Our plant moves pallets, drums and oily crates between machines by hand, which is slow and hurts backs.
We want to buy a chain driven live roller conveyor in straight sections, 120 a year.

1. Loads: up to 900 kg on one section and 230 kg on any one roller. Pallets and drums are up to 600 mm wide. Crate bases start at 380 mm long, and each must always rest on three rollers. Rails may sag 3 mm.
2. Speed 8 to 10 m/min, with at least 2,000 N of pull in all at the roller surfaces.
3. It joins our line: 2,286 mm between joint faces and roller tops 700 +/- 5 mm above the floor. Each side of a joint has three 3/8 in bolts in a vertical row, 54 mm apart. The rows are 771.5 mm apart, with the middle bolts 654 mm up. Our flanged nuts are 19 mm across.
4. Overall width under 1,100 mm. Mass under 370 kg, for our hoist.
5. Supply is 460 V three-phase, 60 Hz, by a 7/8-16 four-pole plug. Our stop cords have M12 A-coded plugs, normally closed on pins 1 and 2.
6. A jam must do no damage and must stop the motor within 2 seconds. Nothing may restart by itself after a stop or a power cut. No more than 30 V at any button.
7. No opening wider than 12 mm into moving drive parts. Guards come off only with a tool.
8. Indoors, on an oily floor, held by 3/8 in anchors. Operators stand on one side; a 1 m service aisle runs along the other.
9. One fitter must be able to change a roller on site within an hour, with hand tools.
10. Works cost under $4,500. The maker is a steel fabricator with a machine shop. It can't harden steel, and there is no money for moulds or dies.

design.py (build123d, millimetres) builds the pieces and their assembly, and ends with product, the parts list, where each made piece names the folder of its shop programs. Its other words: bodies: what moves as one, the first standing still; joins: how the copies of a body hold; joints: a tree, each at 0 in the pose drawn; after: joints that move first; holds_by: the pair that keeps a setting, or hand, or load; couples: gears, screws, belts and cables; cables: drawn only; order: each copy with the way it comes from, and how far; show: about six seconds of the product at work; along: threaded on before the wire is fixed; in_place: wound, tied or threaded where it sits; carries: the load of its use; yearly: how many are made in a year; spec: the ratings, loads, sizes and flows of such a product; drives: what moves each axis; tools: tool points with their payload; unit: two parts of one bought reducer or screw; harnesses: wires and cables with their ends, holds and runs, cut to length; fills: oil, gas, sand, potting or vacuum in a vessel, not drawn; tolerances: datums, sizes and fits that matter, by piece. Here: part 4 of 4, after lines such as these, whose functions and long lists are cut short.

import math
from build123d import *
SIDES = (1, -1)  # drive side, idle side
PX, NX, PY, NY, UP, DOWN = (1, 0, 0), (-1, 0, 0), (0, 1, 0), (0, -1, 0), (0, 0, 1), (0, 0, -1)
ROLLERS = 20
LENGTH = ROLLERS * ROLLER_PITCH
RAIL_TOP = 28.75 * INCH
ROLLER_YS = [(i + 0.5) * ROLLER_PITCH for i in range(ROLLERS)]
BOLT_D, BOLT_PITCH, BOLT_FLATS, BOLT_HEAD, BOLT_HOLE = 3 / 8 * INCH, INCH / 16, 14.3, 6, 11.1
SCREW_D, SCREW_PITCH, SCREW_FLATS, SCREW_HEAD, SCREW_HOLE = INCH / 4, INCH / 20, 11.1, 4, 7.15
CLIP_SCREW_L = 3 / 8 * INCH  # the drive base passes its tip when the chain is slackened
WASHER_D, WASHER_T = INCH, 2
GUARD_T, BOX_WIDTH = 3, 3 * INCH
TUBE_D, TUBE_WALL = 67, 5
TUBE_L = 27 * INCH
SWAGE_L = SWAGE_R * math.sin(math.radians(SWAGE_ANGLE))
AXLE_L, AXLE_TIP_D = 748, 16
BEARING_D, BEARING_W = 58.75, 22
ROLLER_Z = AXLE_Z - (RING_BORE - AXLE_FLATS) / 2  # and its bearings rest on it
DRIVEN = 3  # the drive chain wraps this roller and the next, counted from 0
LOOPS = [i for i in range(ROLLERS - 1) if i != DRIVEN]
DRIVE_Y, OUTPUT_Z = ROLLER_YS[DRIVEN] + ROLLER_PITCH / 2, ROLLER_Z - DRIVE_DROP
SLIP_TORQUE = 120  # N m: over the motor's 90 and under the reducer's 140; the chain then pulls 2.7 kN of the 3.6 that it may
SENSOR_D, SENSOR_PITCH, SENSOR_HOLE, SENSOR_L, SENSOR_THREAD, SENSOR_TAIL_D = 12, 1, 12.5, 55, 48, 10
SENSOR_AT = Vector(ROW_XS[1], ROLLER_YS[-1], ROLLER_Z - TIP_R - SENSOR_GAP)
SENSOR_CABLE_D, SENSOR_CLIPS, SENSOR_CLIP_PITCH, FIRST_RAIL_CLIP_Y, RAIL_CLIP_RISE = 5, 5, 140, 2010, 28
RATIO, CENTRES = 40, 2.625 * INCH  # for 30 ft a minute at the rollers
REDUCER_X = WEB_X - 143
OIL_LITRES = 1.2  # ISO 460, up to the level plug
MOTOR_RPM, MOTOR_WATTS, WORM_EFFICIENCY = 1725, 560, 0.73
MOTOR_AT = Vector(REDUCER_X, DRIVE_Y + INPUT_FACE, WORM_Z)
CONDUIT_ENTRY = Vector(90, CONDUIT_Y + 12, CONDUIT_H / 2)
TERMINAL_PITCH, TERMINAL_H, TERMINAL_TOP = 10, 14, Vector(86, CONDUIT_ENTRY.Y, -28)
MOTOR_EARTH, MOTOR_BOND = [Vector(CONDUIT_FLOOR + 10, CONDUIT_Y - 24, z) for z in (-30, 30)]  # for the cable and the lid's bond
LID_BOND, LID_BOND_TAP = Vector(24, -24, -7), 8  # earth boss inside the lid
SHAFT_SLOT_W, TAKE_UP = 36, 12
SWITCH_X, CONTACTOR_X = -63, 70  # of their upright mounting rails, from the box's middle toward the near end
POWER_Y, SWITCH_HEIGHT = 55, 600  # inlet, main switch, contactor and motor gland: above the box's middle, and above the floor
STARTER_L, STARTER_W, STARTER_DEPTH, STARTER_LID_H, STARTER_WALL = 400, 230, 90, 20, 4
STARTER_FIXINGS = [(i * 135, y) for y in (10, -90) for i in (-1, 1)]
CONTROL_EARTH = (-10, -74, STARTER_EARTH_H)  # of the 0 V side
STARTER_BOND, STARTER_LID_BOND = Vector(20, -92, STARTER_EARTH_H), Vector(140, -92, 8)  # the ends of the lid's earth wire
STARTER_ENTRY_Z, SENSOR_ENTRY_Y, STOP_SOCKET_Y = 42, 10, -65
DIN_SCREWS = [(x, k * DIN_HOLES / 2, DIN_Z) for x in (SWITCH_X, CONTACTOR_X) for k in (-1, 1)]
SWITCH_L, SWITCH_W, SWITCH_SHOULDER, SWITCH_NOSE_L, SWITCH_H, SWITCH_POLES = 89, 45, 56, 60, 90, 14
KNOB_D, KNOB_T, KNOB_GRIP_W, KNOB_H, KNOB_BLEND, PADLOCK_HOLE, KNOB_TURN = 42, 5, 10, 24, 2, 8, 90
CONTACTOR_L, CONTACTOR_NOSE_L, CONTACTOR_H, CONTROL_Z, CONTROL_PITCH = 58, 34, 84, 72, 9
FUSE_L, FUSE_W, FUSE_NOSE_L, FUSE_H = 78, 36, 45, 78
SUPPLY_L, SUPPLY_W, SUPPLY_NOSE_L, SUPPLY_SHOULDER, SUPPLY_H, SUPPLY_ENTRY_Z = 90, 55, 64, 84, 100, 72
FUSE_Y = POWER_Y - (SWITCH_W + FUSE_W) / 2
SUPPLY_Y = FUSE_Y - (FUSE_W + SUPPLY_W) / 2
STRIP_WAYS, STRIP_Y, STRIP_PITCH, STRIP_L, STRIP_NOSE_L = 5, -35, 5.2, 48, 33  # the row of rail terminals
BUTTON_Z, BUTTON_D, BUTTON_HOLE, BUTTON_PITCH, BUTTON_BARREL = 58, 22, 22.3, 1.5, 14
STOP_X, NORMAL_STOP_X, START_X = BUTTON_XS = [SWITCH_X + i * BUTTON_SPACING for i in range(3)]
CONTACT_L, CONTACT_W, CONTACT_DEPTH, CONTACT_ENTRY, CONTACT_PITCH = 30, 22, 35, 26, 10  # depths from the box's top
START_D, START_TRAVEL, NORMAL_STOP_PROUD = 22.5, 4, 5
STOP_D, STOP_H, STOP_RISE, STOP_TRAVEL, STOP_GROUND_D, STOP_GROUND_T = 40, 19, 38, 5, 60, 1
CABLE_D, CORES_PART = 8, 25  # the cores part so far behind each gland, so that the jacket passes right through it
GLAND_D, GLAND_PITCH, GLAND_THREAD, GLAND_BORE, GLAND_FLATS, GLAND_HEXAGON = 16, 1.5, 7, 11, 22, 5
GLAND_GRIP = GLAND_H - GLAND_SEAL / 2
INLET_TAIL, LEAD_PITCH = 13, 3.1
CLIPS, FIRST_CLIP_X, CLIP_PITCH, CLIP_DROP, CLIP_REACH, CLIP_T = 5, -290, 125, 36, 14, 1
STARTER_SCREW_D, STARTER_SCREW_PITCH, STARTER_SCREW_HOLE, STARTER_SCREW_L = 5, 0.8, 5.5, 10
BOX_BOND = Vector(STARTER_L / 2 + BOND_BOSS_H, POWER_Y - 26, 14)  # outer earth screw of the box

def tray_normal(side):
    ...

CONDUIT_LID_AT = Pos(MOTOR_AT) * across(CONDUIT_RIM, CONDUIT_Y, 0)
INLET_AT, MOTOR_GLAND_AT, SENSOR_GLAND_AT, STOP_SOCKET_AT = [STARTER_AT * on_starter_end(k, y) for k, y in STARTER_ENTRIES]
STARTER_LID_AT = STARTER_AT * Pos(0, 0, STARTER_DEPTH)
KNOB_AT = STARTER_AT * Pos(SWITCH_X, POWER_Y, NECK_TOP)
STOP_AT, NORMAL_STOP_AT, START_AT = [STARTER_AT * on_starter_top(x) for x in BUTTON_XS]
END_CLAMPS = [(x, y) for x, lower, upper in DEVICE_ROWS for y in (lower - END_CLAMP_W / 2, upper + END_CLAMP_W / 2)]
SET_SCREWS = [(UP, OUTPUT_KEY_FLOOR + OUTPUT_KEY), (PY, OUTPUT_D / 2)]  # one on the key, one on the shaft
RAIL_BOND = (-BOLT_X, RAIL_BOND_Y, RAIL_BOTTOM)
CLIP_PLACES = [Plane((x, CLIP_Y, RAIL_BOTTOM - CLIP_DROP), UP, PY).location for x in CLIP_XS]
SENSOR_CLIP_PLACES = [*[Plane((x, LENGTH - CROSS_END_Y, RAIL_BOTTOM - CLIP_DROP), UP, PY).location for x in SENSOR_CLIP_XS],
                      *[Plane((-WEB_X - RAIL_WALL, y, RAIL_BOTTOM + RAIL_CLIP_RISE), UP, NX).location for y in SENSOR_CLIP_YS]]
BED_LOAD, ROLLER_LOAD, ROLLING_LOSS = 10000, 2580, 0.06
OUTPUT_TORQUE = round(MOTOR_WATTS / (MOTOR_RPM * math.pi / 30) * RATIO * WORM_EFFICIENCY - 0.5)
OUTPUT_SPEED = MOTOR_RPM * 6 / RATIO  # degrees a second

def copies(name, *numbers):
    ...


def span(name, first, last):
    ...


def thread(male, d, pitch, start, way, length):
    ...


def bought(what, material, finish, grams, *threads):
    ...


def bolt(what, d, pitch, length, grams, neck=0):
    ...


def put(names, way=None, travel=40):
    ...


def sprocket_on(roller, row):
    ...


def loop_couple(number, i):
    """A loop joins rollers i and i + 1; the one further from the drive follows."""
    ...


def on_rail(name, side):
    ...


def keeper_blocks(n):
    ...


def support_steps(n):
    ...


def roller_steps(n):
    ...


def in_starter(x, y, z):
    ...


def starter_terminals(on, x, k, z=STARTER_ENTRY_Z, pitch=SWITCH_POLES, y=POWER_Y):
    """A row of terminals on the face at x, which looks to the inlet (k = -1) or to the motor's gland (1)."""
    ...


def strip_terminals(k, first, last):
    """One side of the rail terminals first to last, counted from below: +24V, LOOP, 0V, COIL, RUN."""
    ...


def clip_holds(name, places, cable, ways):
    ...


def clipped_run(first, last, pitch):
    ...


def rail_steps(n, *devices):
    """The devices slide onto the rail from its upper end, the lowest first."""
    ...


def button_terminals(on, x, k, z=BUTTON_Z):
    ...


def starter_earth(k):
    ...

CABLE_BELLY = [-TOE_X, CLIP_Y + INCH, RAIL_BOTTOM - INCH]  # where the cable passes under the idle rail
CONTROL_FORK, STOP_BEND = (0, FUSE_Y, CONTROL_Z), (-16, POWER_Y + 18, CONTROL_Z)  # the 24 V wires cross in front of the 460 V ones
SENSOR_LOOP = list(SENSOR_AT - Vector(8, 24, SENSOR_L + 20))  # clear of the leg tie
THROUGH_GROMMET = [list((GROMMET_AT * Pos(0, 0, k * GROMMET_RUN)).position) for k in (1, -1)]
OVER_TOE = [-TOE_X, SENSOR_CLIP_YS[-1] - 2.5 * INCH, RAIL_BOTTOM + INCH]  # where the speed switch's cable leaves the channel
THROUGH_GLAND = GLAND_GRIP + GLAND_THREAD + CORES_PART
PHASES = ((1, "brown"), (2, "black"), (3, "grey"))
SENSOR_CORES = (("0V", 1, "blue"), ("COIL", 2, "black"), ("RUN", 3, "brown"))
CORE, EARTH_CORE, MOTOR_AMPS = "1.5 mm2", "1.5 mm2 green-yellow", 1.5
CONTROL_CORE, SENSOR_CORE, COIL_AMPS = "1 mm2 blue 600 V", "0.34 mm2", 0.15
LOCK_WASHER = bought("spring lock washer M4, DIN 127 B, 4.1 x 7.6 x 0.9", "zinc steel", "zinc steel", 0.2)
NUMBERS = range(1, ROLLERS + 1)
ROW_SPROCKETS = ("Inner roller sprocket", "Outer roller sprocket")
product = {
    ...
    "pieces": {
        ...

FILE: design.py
        "Starter screw": bought("self-sealing pan head screw M5 x 10 with thread lock, zinc plated", "steel", "zinc steel", 3,
                                thread(True, STARTER_SCREW_D, STARTER_SCREW_PITCH, (0, 0, 0), DOWN, STARTER_SCREW_L)),
        "Clip screw": bolt("hex screw 1/4-20 x 3/8 with thread lock", SCREW_D, SCREW_PITCH, CLIP_SCREW_L, 5),
        "Lid screw": {"bought": "ISO7045 M4x12"}, "Earth screw": {"bought": "ISO7045 M4x8"}, "Conduit screw": {"bought": "ISO7045 M4x8"},
        "Rail screw": {"bought": "ISO7045 M4x8"}, "Earth lock washer": LOCK_WASHER, "Rail lock washer": LOCK_WASHER,
    },
    "bodies": {
        "frame": ["Drive rail-1"],
        "output": ["Reducer output shaft-1", "Output key-1", "Slip hub-1", "Drive sprocket-1", *span("Set screw", 1, 2)],
        "rotor": ["Motor shaft-1", "Motor key-1", "Reducer worm-1"],
        **{f"roller {n}": [f"Roller tube-{n}", *[f"{sprocket}-{n}" for sprocket in ROW_SPROCKETS], *span("Bearing outer ring", 2 * n - 1, 2 * n)] for n in NUMBERS},
        "main switch knob": ["Main switch knob-1"],
        "start button": ["Start button-1"],
        "normal stop button": ["Normal stop button-1"],
        "emergency stop button": ["Emergency stop button-1"],
    },
    "joins": [  # all welds are MIG fillets; the lower guard is stitched
        *[[f"Butt plate-{n}", "Drive rail-1" if n % 2 else "Idle rail-1", "weld"] for n in range(1, 5)],
        *[[member, rail, "weld"] for member in span("Crossmember", 1, 3) for rail in ("Drive rail-1", "Idle rail-1")],
        ["Lower chain guard-1", "Drive rail-1", "weld"],
        *[[cap, "Upper chain guard-1", "weld"] for cap in span("End cap", 1, 2)],
        *[[f"Weld nut-{k}", f"Drive hanger-{n}", "weld"] for n in (1, 2) for k in (2 * n - 1, 2 * n)],
        *[[block, f"Axle keeper-{n}", "weld"] for n in (1, 2) for block in keeper_blocks(n)],
        *[[f"{plate}-{n}", f"Leg-{n}", "weld"] for plate in ("Foot", "Leg top plate") for n in range(1, 5)],
        *[[f"Leg tie-{t}", f"Leg-{n}", "weld"] for pair in ((1, 2), (3, 4)) for t in pair for n in pair],
        *[[f"{sprocket}-{n}", f"Roller tube-{n}", "weld"] for n in NUMBERS for sprocket in ROW_SPROCKETS],  # then the seat beside them is bored
        *[[f"Bearing outer ring-{k}", f"Roller tube-{n}", "press"] for n in NUMBERS for k in (2 * n - 1, 2 * n)],  # then the tube is swaged over it
        *[[name, "Lower chain guard-1", "press"] for name in span("Clinch nut", 1, 2)],
        *[[name, "Drive guard-1", "press"] for name in span("Clinch nut", 3, 6)],
        ["Conduit box gasket-1", "Conduit box lid-1", "glue"], ["Starter lid gasket-1", "Starter lid-1", "glue"], ["Switch neck seal-1", "Starter lid-1", "glue"],
        *[[f"End clamp-{n}", f"Mounting rail-{1 if x == SWITCH_X else 2}", "clamp"] for n, (x, _) in enumerate(END_CLAMPS, 1)],
    ],
    # To tension its chain the drive unit is set up to 7 up or 12 down, all from below and with the guards on: the jack nuts are slackened,
    # and each jack bolt is turned by the same number of flats (0.33 a flat). It is listed with the frame, as when locked
    "joints": [
        {"name": "drive", "type": "hinge", "on": "frame", "moves": "output", "at": [REDUCER_X, DRIVE_Y, OUTPUT_Z], "axis": PX},
        {"name": "motor", "type": "hinge", "on": "frame", "moves": "rotor", "at": list(MOTOR_AT), "axis": PY},
        *[{"name": f"roller {n}", "type": "hinge", "on": "frame", "moves": f"roller {n}", "at": [0, y, ROLLER_Z], "axis": PX} for n, y in zip(NUMBERS, ROLLER_YS)],
        {"name": "main switch", "type": "hinge", "on": "frame", "moves": "main switch knob", "at": list(KNOB_AT.position), "axis": PX,
         "range": [0, KNOB_TURN], "holds_by": ["Main switch knob-1", "Starter switch-1"]},
        *[{"name": name, "type": "slide", "on": "frame", "moves": f"{name} button", "at": list(place.position), "axis": DOWN, "range": [0, travel]}
          for name, place, travel in (("start", START_AT, START_TRAVEL), ("normal stop", NORMAL_STOP_AT, START_TRAVEL), ("emergency stop", STOP_AT, STOP_TRAVEL))],
    ],
    "couples": [
        {"follows": "motor", "drive": "drive", "ratio": RATIO, "between": ["Reducer worm-1", "Reducer output shaft-1"], "unit": True},
        *[{"follows": f"roller {i + 1}", "drive": "drive", "between": [sprocket_on(i, 1), "Drive sprocket-1"], "belt": "Drive chain-1", "ratio": 1} for i in (DRIVEN, DRIVEN + 1)],
        *[loop_couple(LOOPS.index(i) + 1, i) for i in sorted(LOOPS, key=lambda i: abs(i - DRIVEN))],
    ],
    # The motor could give 225 N m at stall; the slip hub passes on no more than the peak, and the speed switch ends the slip within a second
    "drives": [{"joint": "drive", "by": ["Motor case-1", "Motor shaft-1"], "rated": OUTPUT_TORQUE, "peak": SLIP_TORQUE, "speed": OUTPUT_SPEED, "brake": False}],
    "tools": [{"on": "Roller tube-10", "at": [-BOX_WIDTH / 2, ROLLER_YS[9], ROLLER_Z + TUBE_D / 2], "payload_kg": round(ROLLER_LOAD / 9.81)}],
    "carries": [{"on": span("Roller tube", 1, ROLLERS), "newtons": BED_LOAD}],
    "fills": [{"in": "Reducer housing-1", "of": "mineral oil", "litres": OIL_LITRES}],
    # Supply: 460 V, three-phase, 60 Hz, 1.5 A, from the plant's fused outlet to the inlet.
    # Power: inlet, main switch with its overload and short-circuit trips, contactor, motor cable, motor; earth to both boxes, both lids and the frame.
    # Control supply: L1 and L2 behind the main switch, two fuses, 24 V DC limited to 3.75 A; 0 V is earthed, so an earth fault drops the coil.
    # Control, 0.15 A: +24 V, socket for outside stops, emergency stop (NC), normal stop (NC), start (NO) with the holding contact across it,
    # speed switch, coil, 0 V. The speed switch is fed behind the start button: it can end a run but not begin one, and holding start doesn't bridge it.
    # The line's pull cord (NC) plugs into the socket, with any stop for a further work station in series with it; while the socket is empty the circuit is open.
    # Two wires that share a terminal have a twin ferrule.
    # The contactor drops out on a stop, a jam that stalls the bed, a broken chain between the drive and the last roller, a trip or a power cut,
    # and stays out until start is pressed. A blocked load that only skids doesn't drop it yet, nor does a broken loop on rollers 1 to 4
    "harnesses": [
        {"name": "Supply", "after": "Earth screw-3",
         "ends": {"inlet": {"on": "Inlet insert-1", "by": "lead", "at": in_starter(INLET_TAIL - STARTER_L / 2, POWER_Y, STARTER_ENTRY_Z), "out": NY, "row": UP, "pitch": LEAD_PITCH},
                  "line": starter_terminals("Starter switch-1", SWITCH_X - SWITCH_L / 2, -1), "earth": starter_earth(-1)},
         "runs": [["inlet", 80, "line"], ["inlet", 66, "earth"]],
         "wires": [*[[f"L{n}", f"inlet.{n}", f"line.{n}", f"{CORE} {colour}", MOTOR_AMPS] for n, colour in PHASES], ["PE", "inlet.4", "earth.1", EARTH_CORE]]},
        {"name": "Starter wiring", "after": "Earth screw-3",
         "ends": {"feed": starter_terminals("Starter switch-1", SWITCH_X + SWITCH_L / 2, 1),
                  "poles": starter_terminals("Contactor-1", CONTACTOR_X - CONTACTOR_L / 2, -1),
                  "fuses": starter_terminals("Control fuse holder-1", CONTACTOR_X - FUSE_L / 2, -1, pitch=FUSE_W / 2, y=FUSE_Y)},
         "runs": [["feed", 51, "poles"], ["feed", 65, "fuses"]],
         "wires": [*[[f"L{n}", f"feed.{n}", f"poles.{n}", f"{CORE} {colour}", MOTOR_AMPS] for n, colour in PHASES],
                   *[[f"L{n}", f"feed.{n}", f"fuses.{n}", f"{CORE} {colour}"] for n, colour in PHASES[:2]]]},
        {"name": "Control feed", "after": "Earth screw-3",
         "ends": {"fuses": starter_terminals("Control fuse holder-1", CONTACTOR_X + FUSE_L / 2, 1, pitch=FUSE_W / 2, y=FUSE_Y),
                  "supply": starter_terminals("Control power supply-1", CONTACTOR_X + SUPPLY_L / 2, 1, SUPPLY_ENTRY_Z, CONTROL_PITCH, SUPPLY_Y)},
         "runs": [["fuses", 85, "supply"]],
         "wires": [[f"F{n}", f"fuses.{n}", f"supply.{3 - n}", f"{CORE} {colour}"] for n, colour in PHASES[:2]]},
        {"name": "Control wiring", "after": "Earth screw-3",
         "ends": {"supply": starter_terminals("Control power supply-1", CONTACTOR_X - SUPPLY_L / 2, -1, SUPPLY_ENTRY_Z, CONTROL_PITCH, SUPPLY_Y),
                  "earth": {"on": "Starter box-1", "by": "ring M4", "at": in_starter(*CONTROL_EARTH), "out": UP, "row": NX},
                  "terminals": strip_terminals(1, 1, STRIP_WAYS),
                  "control": starter_terminals("Contactor-1", CONTACTOR_X - CONTACTOR_NOSE_L / 2, -1, CONTROL_Z, CONTROL_PITCH),
                  "emergency": button_terminals("Stop contact block-1", STOP_X, 1),
                  "stop in": button_terminals("Normal stop contact block-1", NORMAL_STOP_X, -1, BUTTON_Z - CONTACT_PITCH / 2),
                  "stop out": button_terminals("Normal stop contact block-1", NORMAL_STOP_X, -1, BUTTON_Z + CONTACT_PITCH / 2),
                  "start": button_terminals("Start contact block-1", START_X, -1)},
         "holds": {"fork": {"at": in_starter(*CONTROL_FORK), "along": UP}},
         "runs": [["supply", 52, "earth"], ["supply", 70, "terminals"], {"via": ["terminals", 80, "fork"], "cover": "ties"}, ["fork", 100, "emergency"],
                  ["emergency", 32, "stop in"], ["fork", 70, "control"], ["control", 110, in_starter(*STOP_BEND), "stop out"], ["control", 64, "start"]],
         "wires": [["0V>PE", "supply.1", "earth.1", EARTH_CORE],
                   *[[net, a, b, CONTROL_CORE, COIL_AMPS] for net, a, b in (
                       ("+24V", "supply.3", "terminals.1"), ("LOOP", "terminals.2", "emergency.2"), ("SAFE", "emergency.1", "stop in.1"),
                       ("READY", "stop out.1", "control.4"), ("READY", "control.4", "start.1"), ("RUN", "start.2", "control.3"), ("RUN", "control.3", "terminals.5"),
                       ("COIL", "terminals.4", "control.1"), ("0V", "control.2", "terminals.3"), ("0V", "terminals.3", "supply.2"))]]},
        {"name": "Outside stop", "after": "Earth screw-3",
         "ends": {"socket": {"on": "Outside stop socket-1", "by": "lead", "at": in_starter(INLET_TAIL - STARTER_L / 2, STOP_SOCKET_Y, STARTER_ENTRY_Z),
                             "out": NY, "row": UP, "pitch": LEAD_PITCH},
                  "terminals": strip_terminals(-1, 1, 2)},
         "runs": [["socket", 105, "terminals"]],
         "wires": [[net, f"socket.{n}", f"terminals.{n}", f"{SENSOR_CORE} {colour}", COIL_AMPS] for net, n, colour in (("+24V", 1, "brown"), ("LOOP", 2, "white"))]},
        {"name": "Speed switch cable", "after": "Earth screw-3",
         "ends": {"switch": {"on": "Speed switch-1", "by": "lead", "at": list(SENSOR_AT - Vector(0, 0, SENSOR_L)), "out": DOWN},
                  "strip": {"by": "strip", "at": in_starter(GLAND_THREAD + CORES_PART - STARTER_L / 2, SENSOR_ENTRY_Y, STARTER_ENTRY_Z), "along": NY},
                  "terminals": strip_terminals(-1, 3, 5)},
         "holds": {**clip_holds("Sensor cable clip", SENSOR_CLIP_PLACES, SENSOR_CABLE_D, [NX] * SENSOR_CLIPS + [NY] * SENSOR_CLIPS),
                   "gland": {"by": "Sensor cable gland-1", "at": list((SENSOR_GLAND_AT * Pos(0, 0, GLAND_GRIP)).position), "along": NY}},
         "runs": [["switch", 155, SENSOR_LOOP, *clipped_run(1, SENSOR_CLIPS, SENSOR_CLIP_PITCH), 220, *THROUGH_GROMMET,
                   *clipped_run(SENSOR_CLIPS + 1, 2 * SENSOR_CLIPS, SENSOR_CLIP_PITCH), 205, OVER_TOE, "gland", THROUGH_GLAND, "strip"], ["strip", 95, "terminals"]],
         "wires": [[net, f"strip.{n}", f"terminals.{n}", f"{SENSOR_CORE} {colour}", COIL_AMPS] for net, n, colour in SENSOR_CORES],
         "cables": [{"kind": "3x0.34 PUR cable", "d": SENSOR_CABLE_D, "from": "switch", "to": "strip",
                     "cores": [[net, str(n), str(n), colour, COIL_AMPS] for net, n, colour in SENSOR_CORES]}]},
        {"name": "Motor cable", "after": "Earth screw-3",
         "ends": {"load": starter_terminals("Contactor-1", CONTACTOR_X + CONTACTOR_L / 2, 1), "earth": starter_earth(1),
                  "starter strip": {"by": "strip", "at": in_starter(STARTER_L / 2 - GLAND_THREAD - CORES_PART, POWER_Y, STARTER_ENTRY_Z), "along": NY},
                  "motor strip": {"by": "strip", "at": list(MOTOR_AT + CONDUIT_ENTRY - Vector(0, 0, GLAND_THREAD + CORES_PART)), "along": DOWN},
                  "motor": {"on": "Motor terminal block-1", "by": "ferrule", "at": list(MOTOR_AT + TERMINAL_TOP), "out": UP, "row": PY, "pitch": TERMINAL_PITCH},
                  "motor earth": {"on": "Motor case-1", "by": "ring M4", "at": list(MOTOR_AT + MOTOR_EARTH), "out": UP, "row": PX}},
         "holds": {"starter gland": {"by": "Cable gland-1", "at": in_starter(STARTER_L / 2 + GLAND_GRIP, POWER_Y, STARTER_ENTRY_Z), "along": NY},
                   **clip_holds("Cable clip", CLIP_PLACES, CABLE_D, [PX] * CLIPS),
                   "motor gland": {"by": "Cable gland-2", "at": list(MOTOR_AT + CONDUIT_ENTRY + Vector(0, 0, GLAND_GRIP)), "along": DOWN}},
         "runs": [["load", 66, "starter strip"], ["earth", 56, "starter strip"],
                  ["starter strip", THROUGH_GLAND, "starter gland", 290, CABLE_BELLY, *clipped_run(1, CLIPS, CLIP_PITCH), 125 + TAKE_UP, "motor gland", THROUGH_GLAND, "motor strip"],
                  ["motor strip", 39, "motor"], ["motor strip", 58, "motor earth"]],
         "wires": [*[[f"T{n}", f"{a}.{n}", f"{b}.{n}", f"{CORE} {colour}", MOTOR_AMPS] for a, b in (("load", "starter strip"), ("motor strip", "motor")) for n, colour in PHASES],
                   ["PE", "earth.1", "starter strip.4", EARTH_CORE], ["PE", "motor strip.4", "motor earth.1", EARTH_CORE]],
         "cables": [{"kind": "4x1.5 cable 600 V", "d": CABLE_D, "from": "starter strip", "to": "motor strip",
                     "cores": [*[[f"T{n}", str(n), str(n), colour, MOTOR_AMPS] for n, colour in PHASES], ["PE", "4", "4", "green-yellow", 0]]}]},
        {"name": "Frame bond", "after": "Earth screw-5",
         "ends": {"box": {"on": "Starter box-1", "by": "ring M4", "at": in_starter(*BOX_BOND), "out": DOWN, "row": NY},
                  "rail": {"on": "Idle rail-1", "by": "ring M4", "at": RAIL_BOND, "out": PY, "row": DOWN}},
         "runs": [["box", 90, "rail"]],
         "wires": [["PE", "box.1", "rail.1", "4 mm2 green-yellow"]]},
        {"name": "Lid bond", "after": "Earth screw-6",
         "ends": {"case": {"on": "Motor case-1", "by": "ring M4", "at": list(MOTOR_AT + MOTOR_BOND), "out": DOWN, "row": PX},
                  "lid": {"on": "Conduit box lid-1", "by": "ring M4", "at": list((CONDUIT_LID_AT * Pos(LID_BOND)).position), "out": NY, "row": NX}},
         "runs": [["case", 100, "lid"]],
         "wires": [["PE", "case.1", "lid.1", EARTH_CORE]]},
        {"name": "Starter lid bond", "after": "Earth screw-8",
         "ends": {"box": {"on": "Starter box-1", "by": "ring M4", "at": in_starter(*STARTER_BOND), "out": NY, "row": NX},
                  "lid": {"on": "Starter lid-1", "by": "ring M4", "at": list((STARTER_LID_AT * Pos(STARTER_LID_BOND)).position), "out": PY, "row": PX}},
         "runs": [["box", 140, in_starter(CONTACTOR_X, STARTER_BOND.Y, STARTER_ENTRY_Z), "lid"]],
         "wires": [["PE", "box.1", "lid.1", EARTH_CORE]]},
    ],
    "order": [
        {"group": "lower guard", "steps": [put("Lower chain guard-1"), put(span("Clinch nut", 1, 2), UP, 100)]},
        {"group": "frame", "steps": [
            put("Drive rail-1"), put("@lower guard", NX), put(span("Crossmember", 1, 3), DOWN), put("Idle rail-1", UP),
            put(span("Butt plate", 1, 2), NY), put(span("Butt plate", 3, 4), PY)]},
        support_steps(1), support_steps(2),
        *[{"group": f"hanger {n}", "steps": [put(f"Drive hanger-{n}"), put(span("Weld nut", 2 * n - 1, 2 * n), UP)]} for n in (1, 2)],
        put("@frame"), *[put(f"@{unit} {n}", DOWN, 100) for unit in ("support", "hanger") for n in (1, 2)],
        *[put(on_rail("Square washer", side), (side, 0, 0)) for side in SIDES],
        *[{"put": on_rail("Frame bolt", side), "path": [[0, 0, 35], [side * 50, 0, 0]]} for side in SIDES], put(span("Frame nut", 1, 12), DOWN, 20),
        {"group": "motor", "steps": [
            put(["Motor case-1", "Motor shaft-1", "Motor fan cowl-1", "Motor terminal block-1"]), put("Motor key-1", UP), put("Cable gland-2", UP)]},
        {"group": "drive unit", "steps": [
            put(["Reducer housing-1", "Reducer output shaft-1", "Reducer worm-1"]), put("@motor", PY, 60),
            *[{"put": copies("Spring washer", n, n + 2), "path": [[0, -10, 0], [side * 80, 0, 0]]} for n, side in ((5, -1), (6, 1))],
            put(span("Motor bolt", 1, 4), NY, 26), put(span("Riser", 1, 2), UP),
            {"group": "base", "steps": [
                put("Drive base-1"), put(span("Jack bolt", 1, 4), DOWN, 90), put(span("Jack nut", 1, 4), UP, 90),
                put(span("Jack nut", 5, 8), UP, 65)]},
            put("@base", UP), put(span("Spring washer", 1, 4), UP), put(span("Reducer bolt", 1, 4), UP, 60)]},
        put("@drive unit", DOWN, 100),  # its four jack bolts are screwed up into the hangers in turn, with their nuts slack
        {"group": "tray", "steps": [
            put("Drive guard-1"), put(span("Clinch nut", 3, 4), (0, *tuple(-tray_normal(-1))[:2]), 10), put(span("Clinch nut", 5, 6), (0, *tuple(-tray_normal(1))[:2]), 10)]},
        put("@tray", PX, 130), put(span("Guard screw", 1, 2), DOWN, 20),
        put("Guard spacer-1", NY), put("Guard spacer-2", PY), put(span("Slot washer", 1, 2), PX), put(span("Tray bolt", 1, 2), PX),
        put("Output key-1", UP, 10), put(["Slip hub-1", "Drive sprocket-1"], PX, 60),
        *[{"put": [f"Set screw-{n}"], "path": [list(Vector(way) * 40), [80, 0, 0]]} for n, (way, _) in enumerate(SET_SCREWS, 1)],
        *[step for n in NUMBERS for step in (roller_steps(n), put(f"@roller {n}", UP, 130))],
        put(span("Axle", 1, ROLLERS), PX, AXLE_L + 40),
        *[{"group": f"keeper {n}", "steps": [put(f"Axle keeper-{n}"), put(keeper_blocks(n), way)]} for n, way in ((1, NX), (2, PX))],
        put("@keeper 1", PX, 50), put("@keeper 2", NX, 50), put(span("Keeper bolt", 1, 3), NX, 34), put(span("Keeper bolt", 4, 6), PX, 34),
        # each chain is laid open round its sprockets and closed with its connecting link
        {"put": span("Chain loop", 1, len(LOOPS)), "in_place": "wound"}, {"put": ["Drive chain-1"], "in_place": "wound"},
        {"group": "speed switch", "steps": [put("Speed switch-1"), put("Speed switch nut-2", UP, SENSOR_L)]},
        put("Speed switch nut-1", PY, 80), put("@speed switch", DOWN, 42),  # its gap is set with a feeler through the chain box's open end
        {"group": "upper guard", "steps": [put("Upper chain guard-1"), put(span("End cap", 1, 2), DOWN)]},
        put("@upper guard", UP, 160), put(span("Guard washer", 1, 3), UP), put(span("Square washer", 15, 17), PX), put(span("Guard bolt", 1, 3), UP),
        *[{"put": [f"Guard nut-{n}"], "path": [[0, 0, -18], [50, inward, 0]]} for n, inward in ((1, 20), (2, 0), (3, -20))],
        put("Drive guard cover-1", PX, 70),
        put(span("Guard screw", 3, 4), (0, *tuple(tray_normal(-1))[:2]), 20), put(span("Guard screw", 5, 6), (0, *tuple(tray_normal(1))[:2]), 20),
        put("Starter bracket-1", DOWN, 130), put(span("Frame nut", 13, 14), DOWN, 20),
        put("Starter box-1", NX), put(span("Starter screw", 1, len(STARTER_FIXINGS)), NX, 100),
        rail_steps(1, "End clamp-1", *span("Rail terminal", 1, STRIP_WAYS), "End clamp-2", "End clamp-3", ["Starter switch-1", "Main switch knob-1"], "End clamp-4"),
        rail_steps(2, "End clamp-5", "Control power supply-1", "Control fuse holder-1", "Contactor-1", "End clamp-6"),
        put("@mounting rail 1", NX, 100), put("@mounting rail 2", NX, 100), *[put(span(name, 1, len(DIN_SCREWS)), NX, 100) for name in ("Rail lock washer", "Rail screw")],
        put(["Start button bezel-1", "Start button-1"], UP), put(["Normal stop bezel-1", "Normal stop button-1"], UP),
        put(["Emergency stop collar-1", "Emergency stop button-1"], UP),
        {"put": ["Start button nut-1", "Normal stop nut-1", "Emergency stop nut-1"], "path": [[0, 0, -12], [-60, 0, 0]]},
        {"put": ["Start contact block-1", "Normal stop contact block-1", "Stop contact block-1"], "path": [[0, 0, -2], [-60, 0, 0]]},
        put(["Supply inlet-1", "Inlet insert-1"], PY), put("Cable gland-1", NY),
        put(["Sensor cable gland-1", "Outside stop socket-1"], PY), put("Grommet-1", NX, 60),
        put(span("Cable clip", 1, CLIPS), PY, 20), put(span("Sensor cable clip", 1, SENSOR_CLIPS), PY, 20), put(span("Clip screw", 1, CLIPS + SENSOR_CLIPS), PY, 20),
        *[put(span(name, before + SENSOR_CLIPS + 1, before + 2 * SENSOR_CLIPS), NX, 60) for name, before in (("Sensor cable clip", 0), ("Clip screw", CLIPS))],
        put(copies("Earth lock washer", 1, 2, 10), NX), put(copies("Earth screw", 1, 2, 10), NX), put("Earth lock washer-3", PX, 60), put("Earth screw-3", PX, 60),
        put("Earth lock washer-4", NY, 15), put("Earth screw-4", NY, 15), put("Earth lock washer-5", DOWN, 15), put("Earth screw-5", DOWN, 15),
        put("Earth lock washer-8", NX), put("Earth screw-8", NX),
        {"group": "starter lid", "steps": [
            put("Starter lid-1"), put(["Starter lid gasket-1", "Switch neck seal-1"], PX), put("Earth lock washer-9", PX), put("Earth screw-9", PX)]},
        put("@starter lid", NX, 50), put(span("Lid screw", 1, 4), NX),
        put("Earth lock washer-6", PX, 60), put("Earth screw-6", PX, 60),
        {"group": "conduit lid", "steps": [put("Conduit box lid-1"), put("Conduit box gasket-1", NX), put("Earth lock washer-7", NX), put("Earth screw-7", NX)]},
        put("@conduit lid", PX),
        *[put(f"{name}-{n}", way, 15) for n, way in ((1, UP), (2, DOWN)) for name in ("Star washer", "Conduit screw")],
    ],
    "show": [
        {"move": {"main switch": KNOB_TURN}, "seconds": 0.4},
        {"move": {"start": START_TRAVEL}, "seconds": 0.3}, {"move": {"start": 0}, "seconds": 0.3},
        {"move": {"drive": 1260}, "seconds": 4.9, "steady": True},
        {"move": {"normal stop": START_TRAVEL}, "seconds": 0.3}, {"move": {"normal stop": 0}, "seconds": 0.3},
    ],
    "tolerances": {"Roller tube": {"general": "ISO 2768-mK", "features": [
        {"at": [0, 0, side * (TUBE_L - BEARING_W - SWAGE_L) / 2], "size": "H7", "ra": 1.6} for side in SIDES]}},
    "spec": {
        "size": [LENGTH, None, RAIL_TOP + GUARD_T + WASHER_T + BOLT_HEAD],
        "grams": 320000,
        "volts": 460, "watts": MOTOR_WATTS,  # at the motor's shaft
        "work": [{"drive": "drive", "by": "motor", "out": f"roller {ROLLERS}",
                  "newtons": BED_LOAD * ROLLING_LOSS * TUBE_D / 2, "rated": OUTPUT_TORQUE * 1000}],
        "loads": [{"joint": "drive", "newton_metres": SLIP_TORQUE},
                  {"on": "Roller tube-10", "newtons": ROLLER_LOAD, "way": DOWN, "at": [-BOX_WIDTH / 2, ROLLER_YS[9], ROLLER_Z + TUBE_D / 2]}],
        "mates": [["Motor case-1", "NEMA 56C motor"], ["Reducer housing-1", "NEMA 56C input"],  # these two mate with each other
                  ["Outside stop socket-1", "M12 female"]],
    },
}
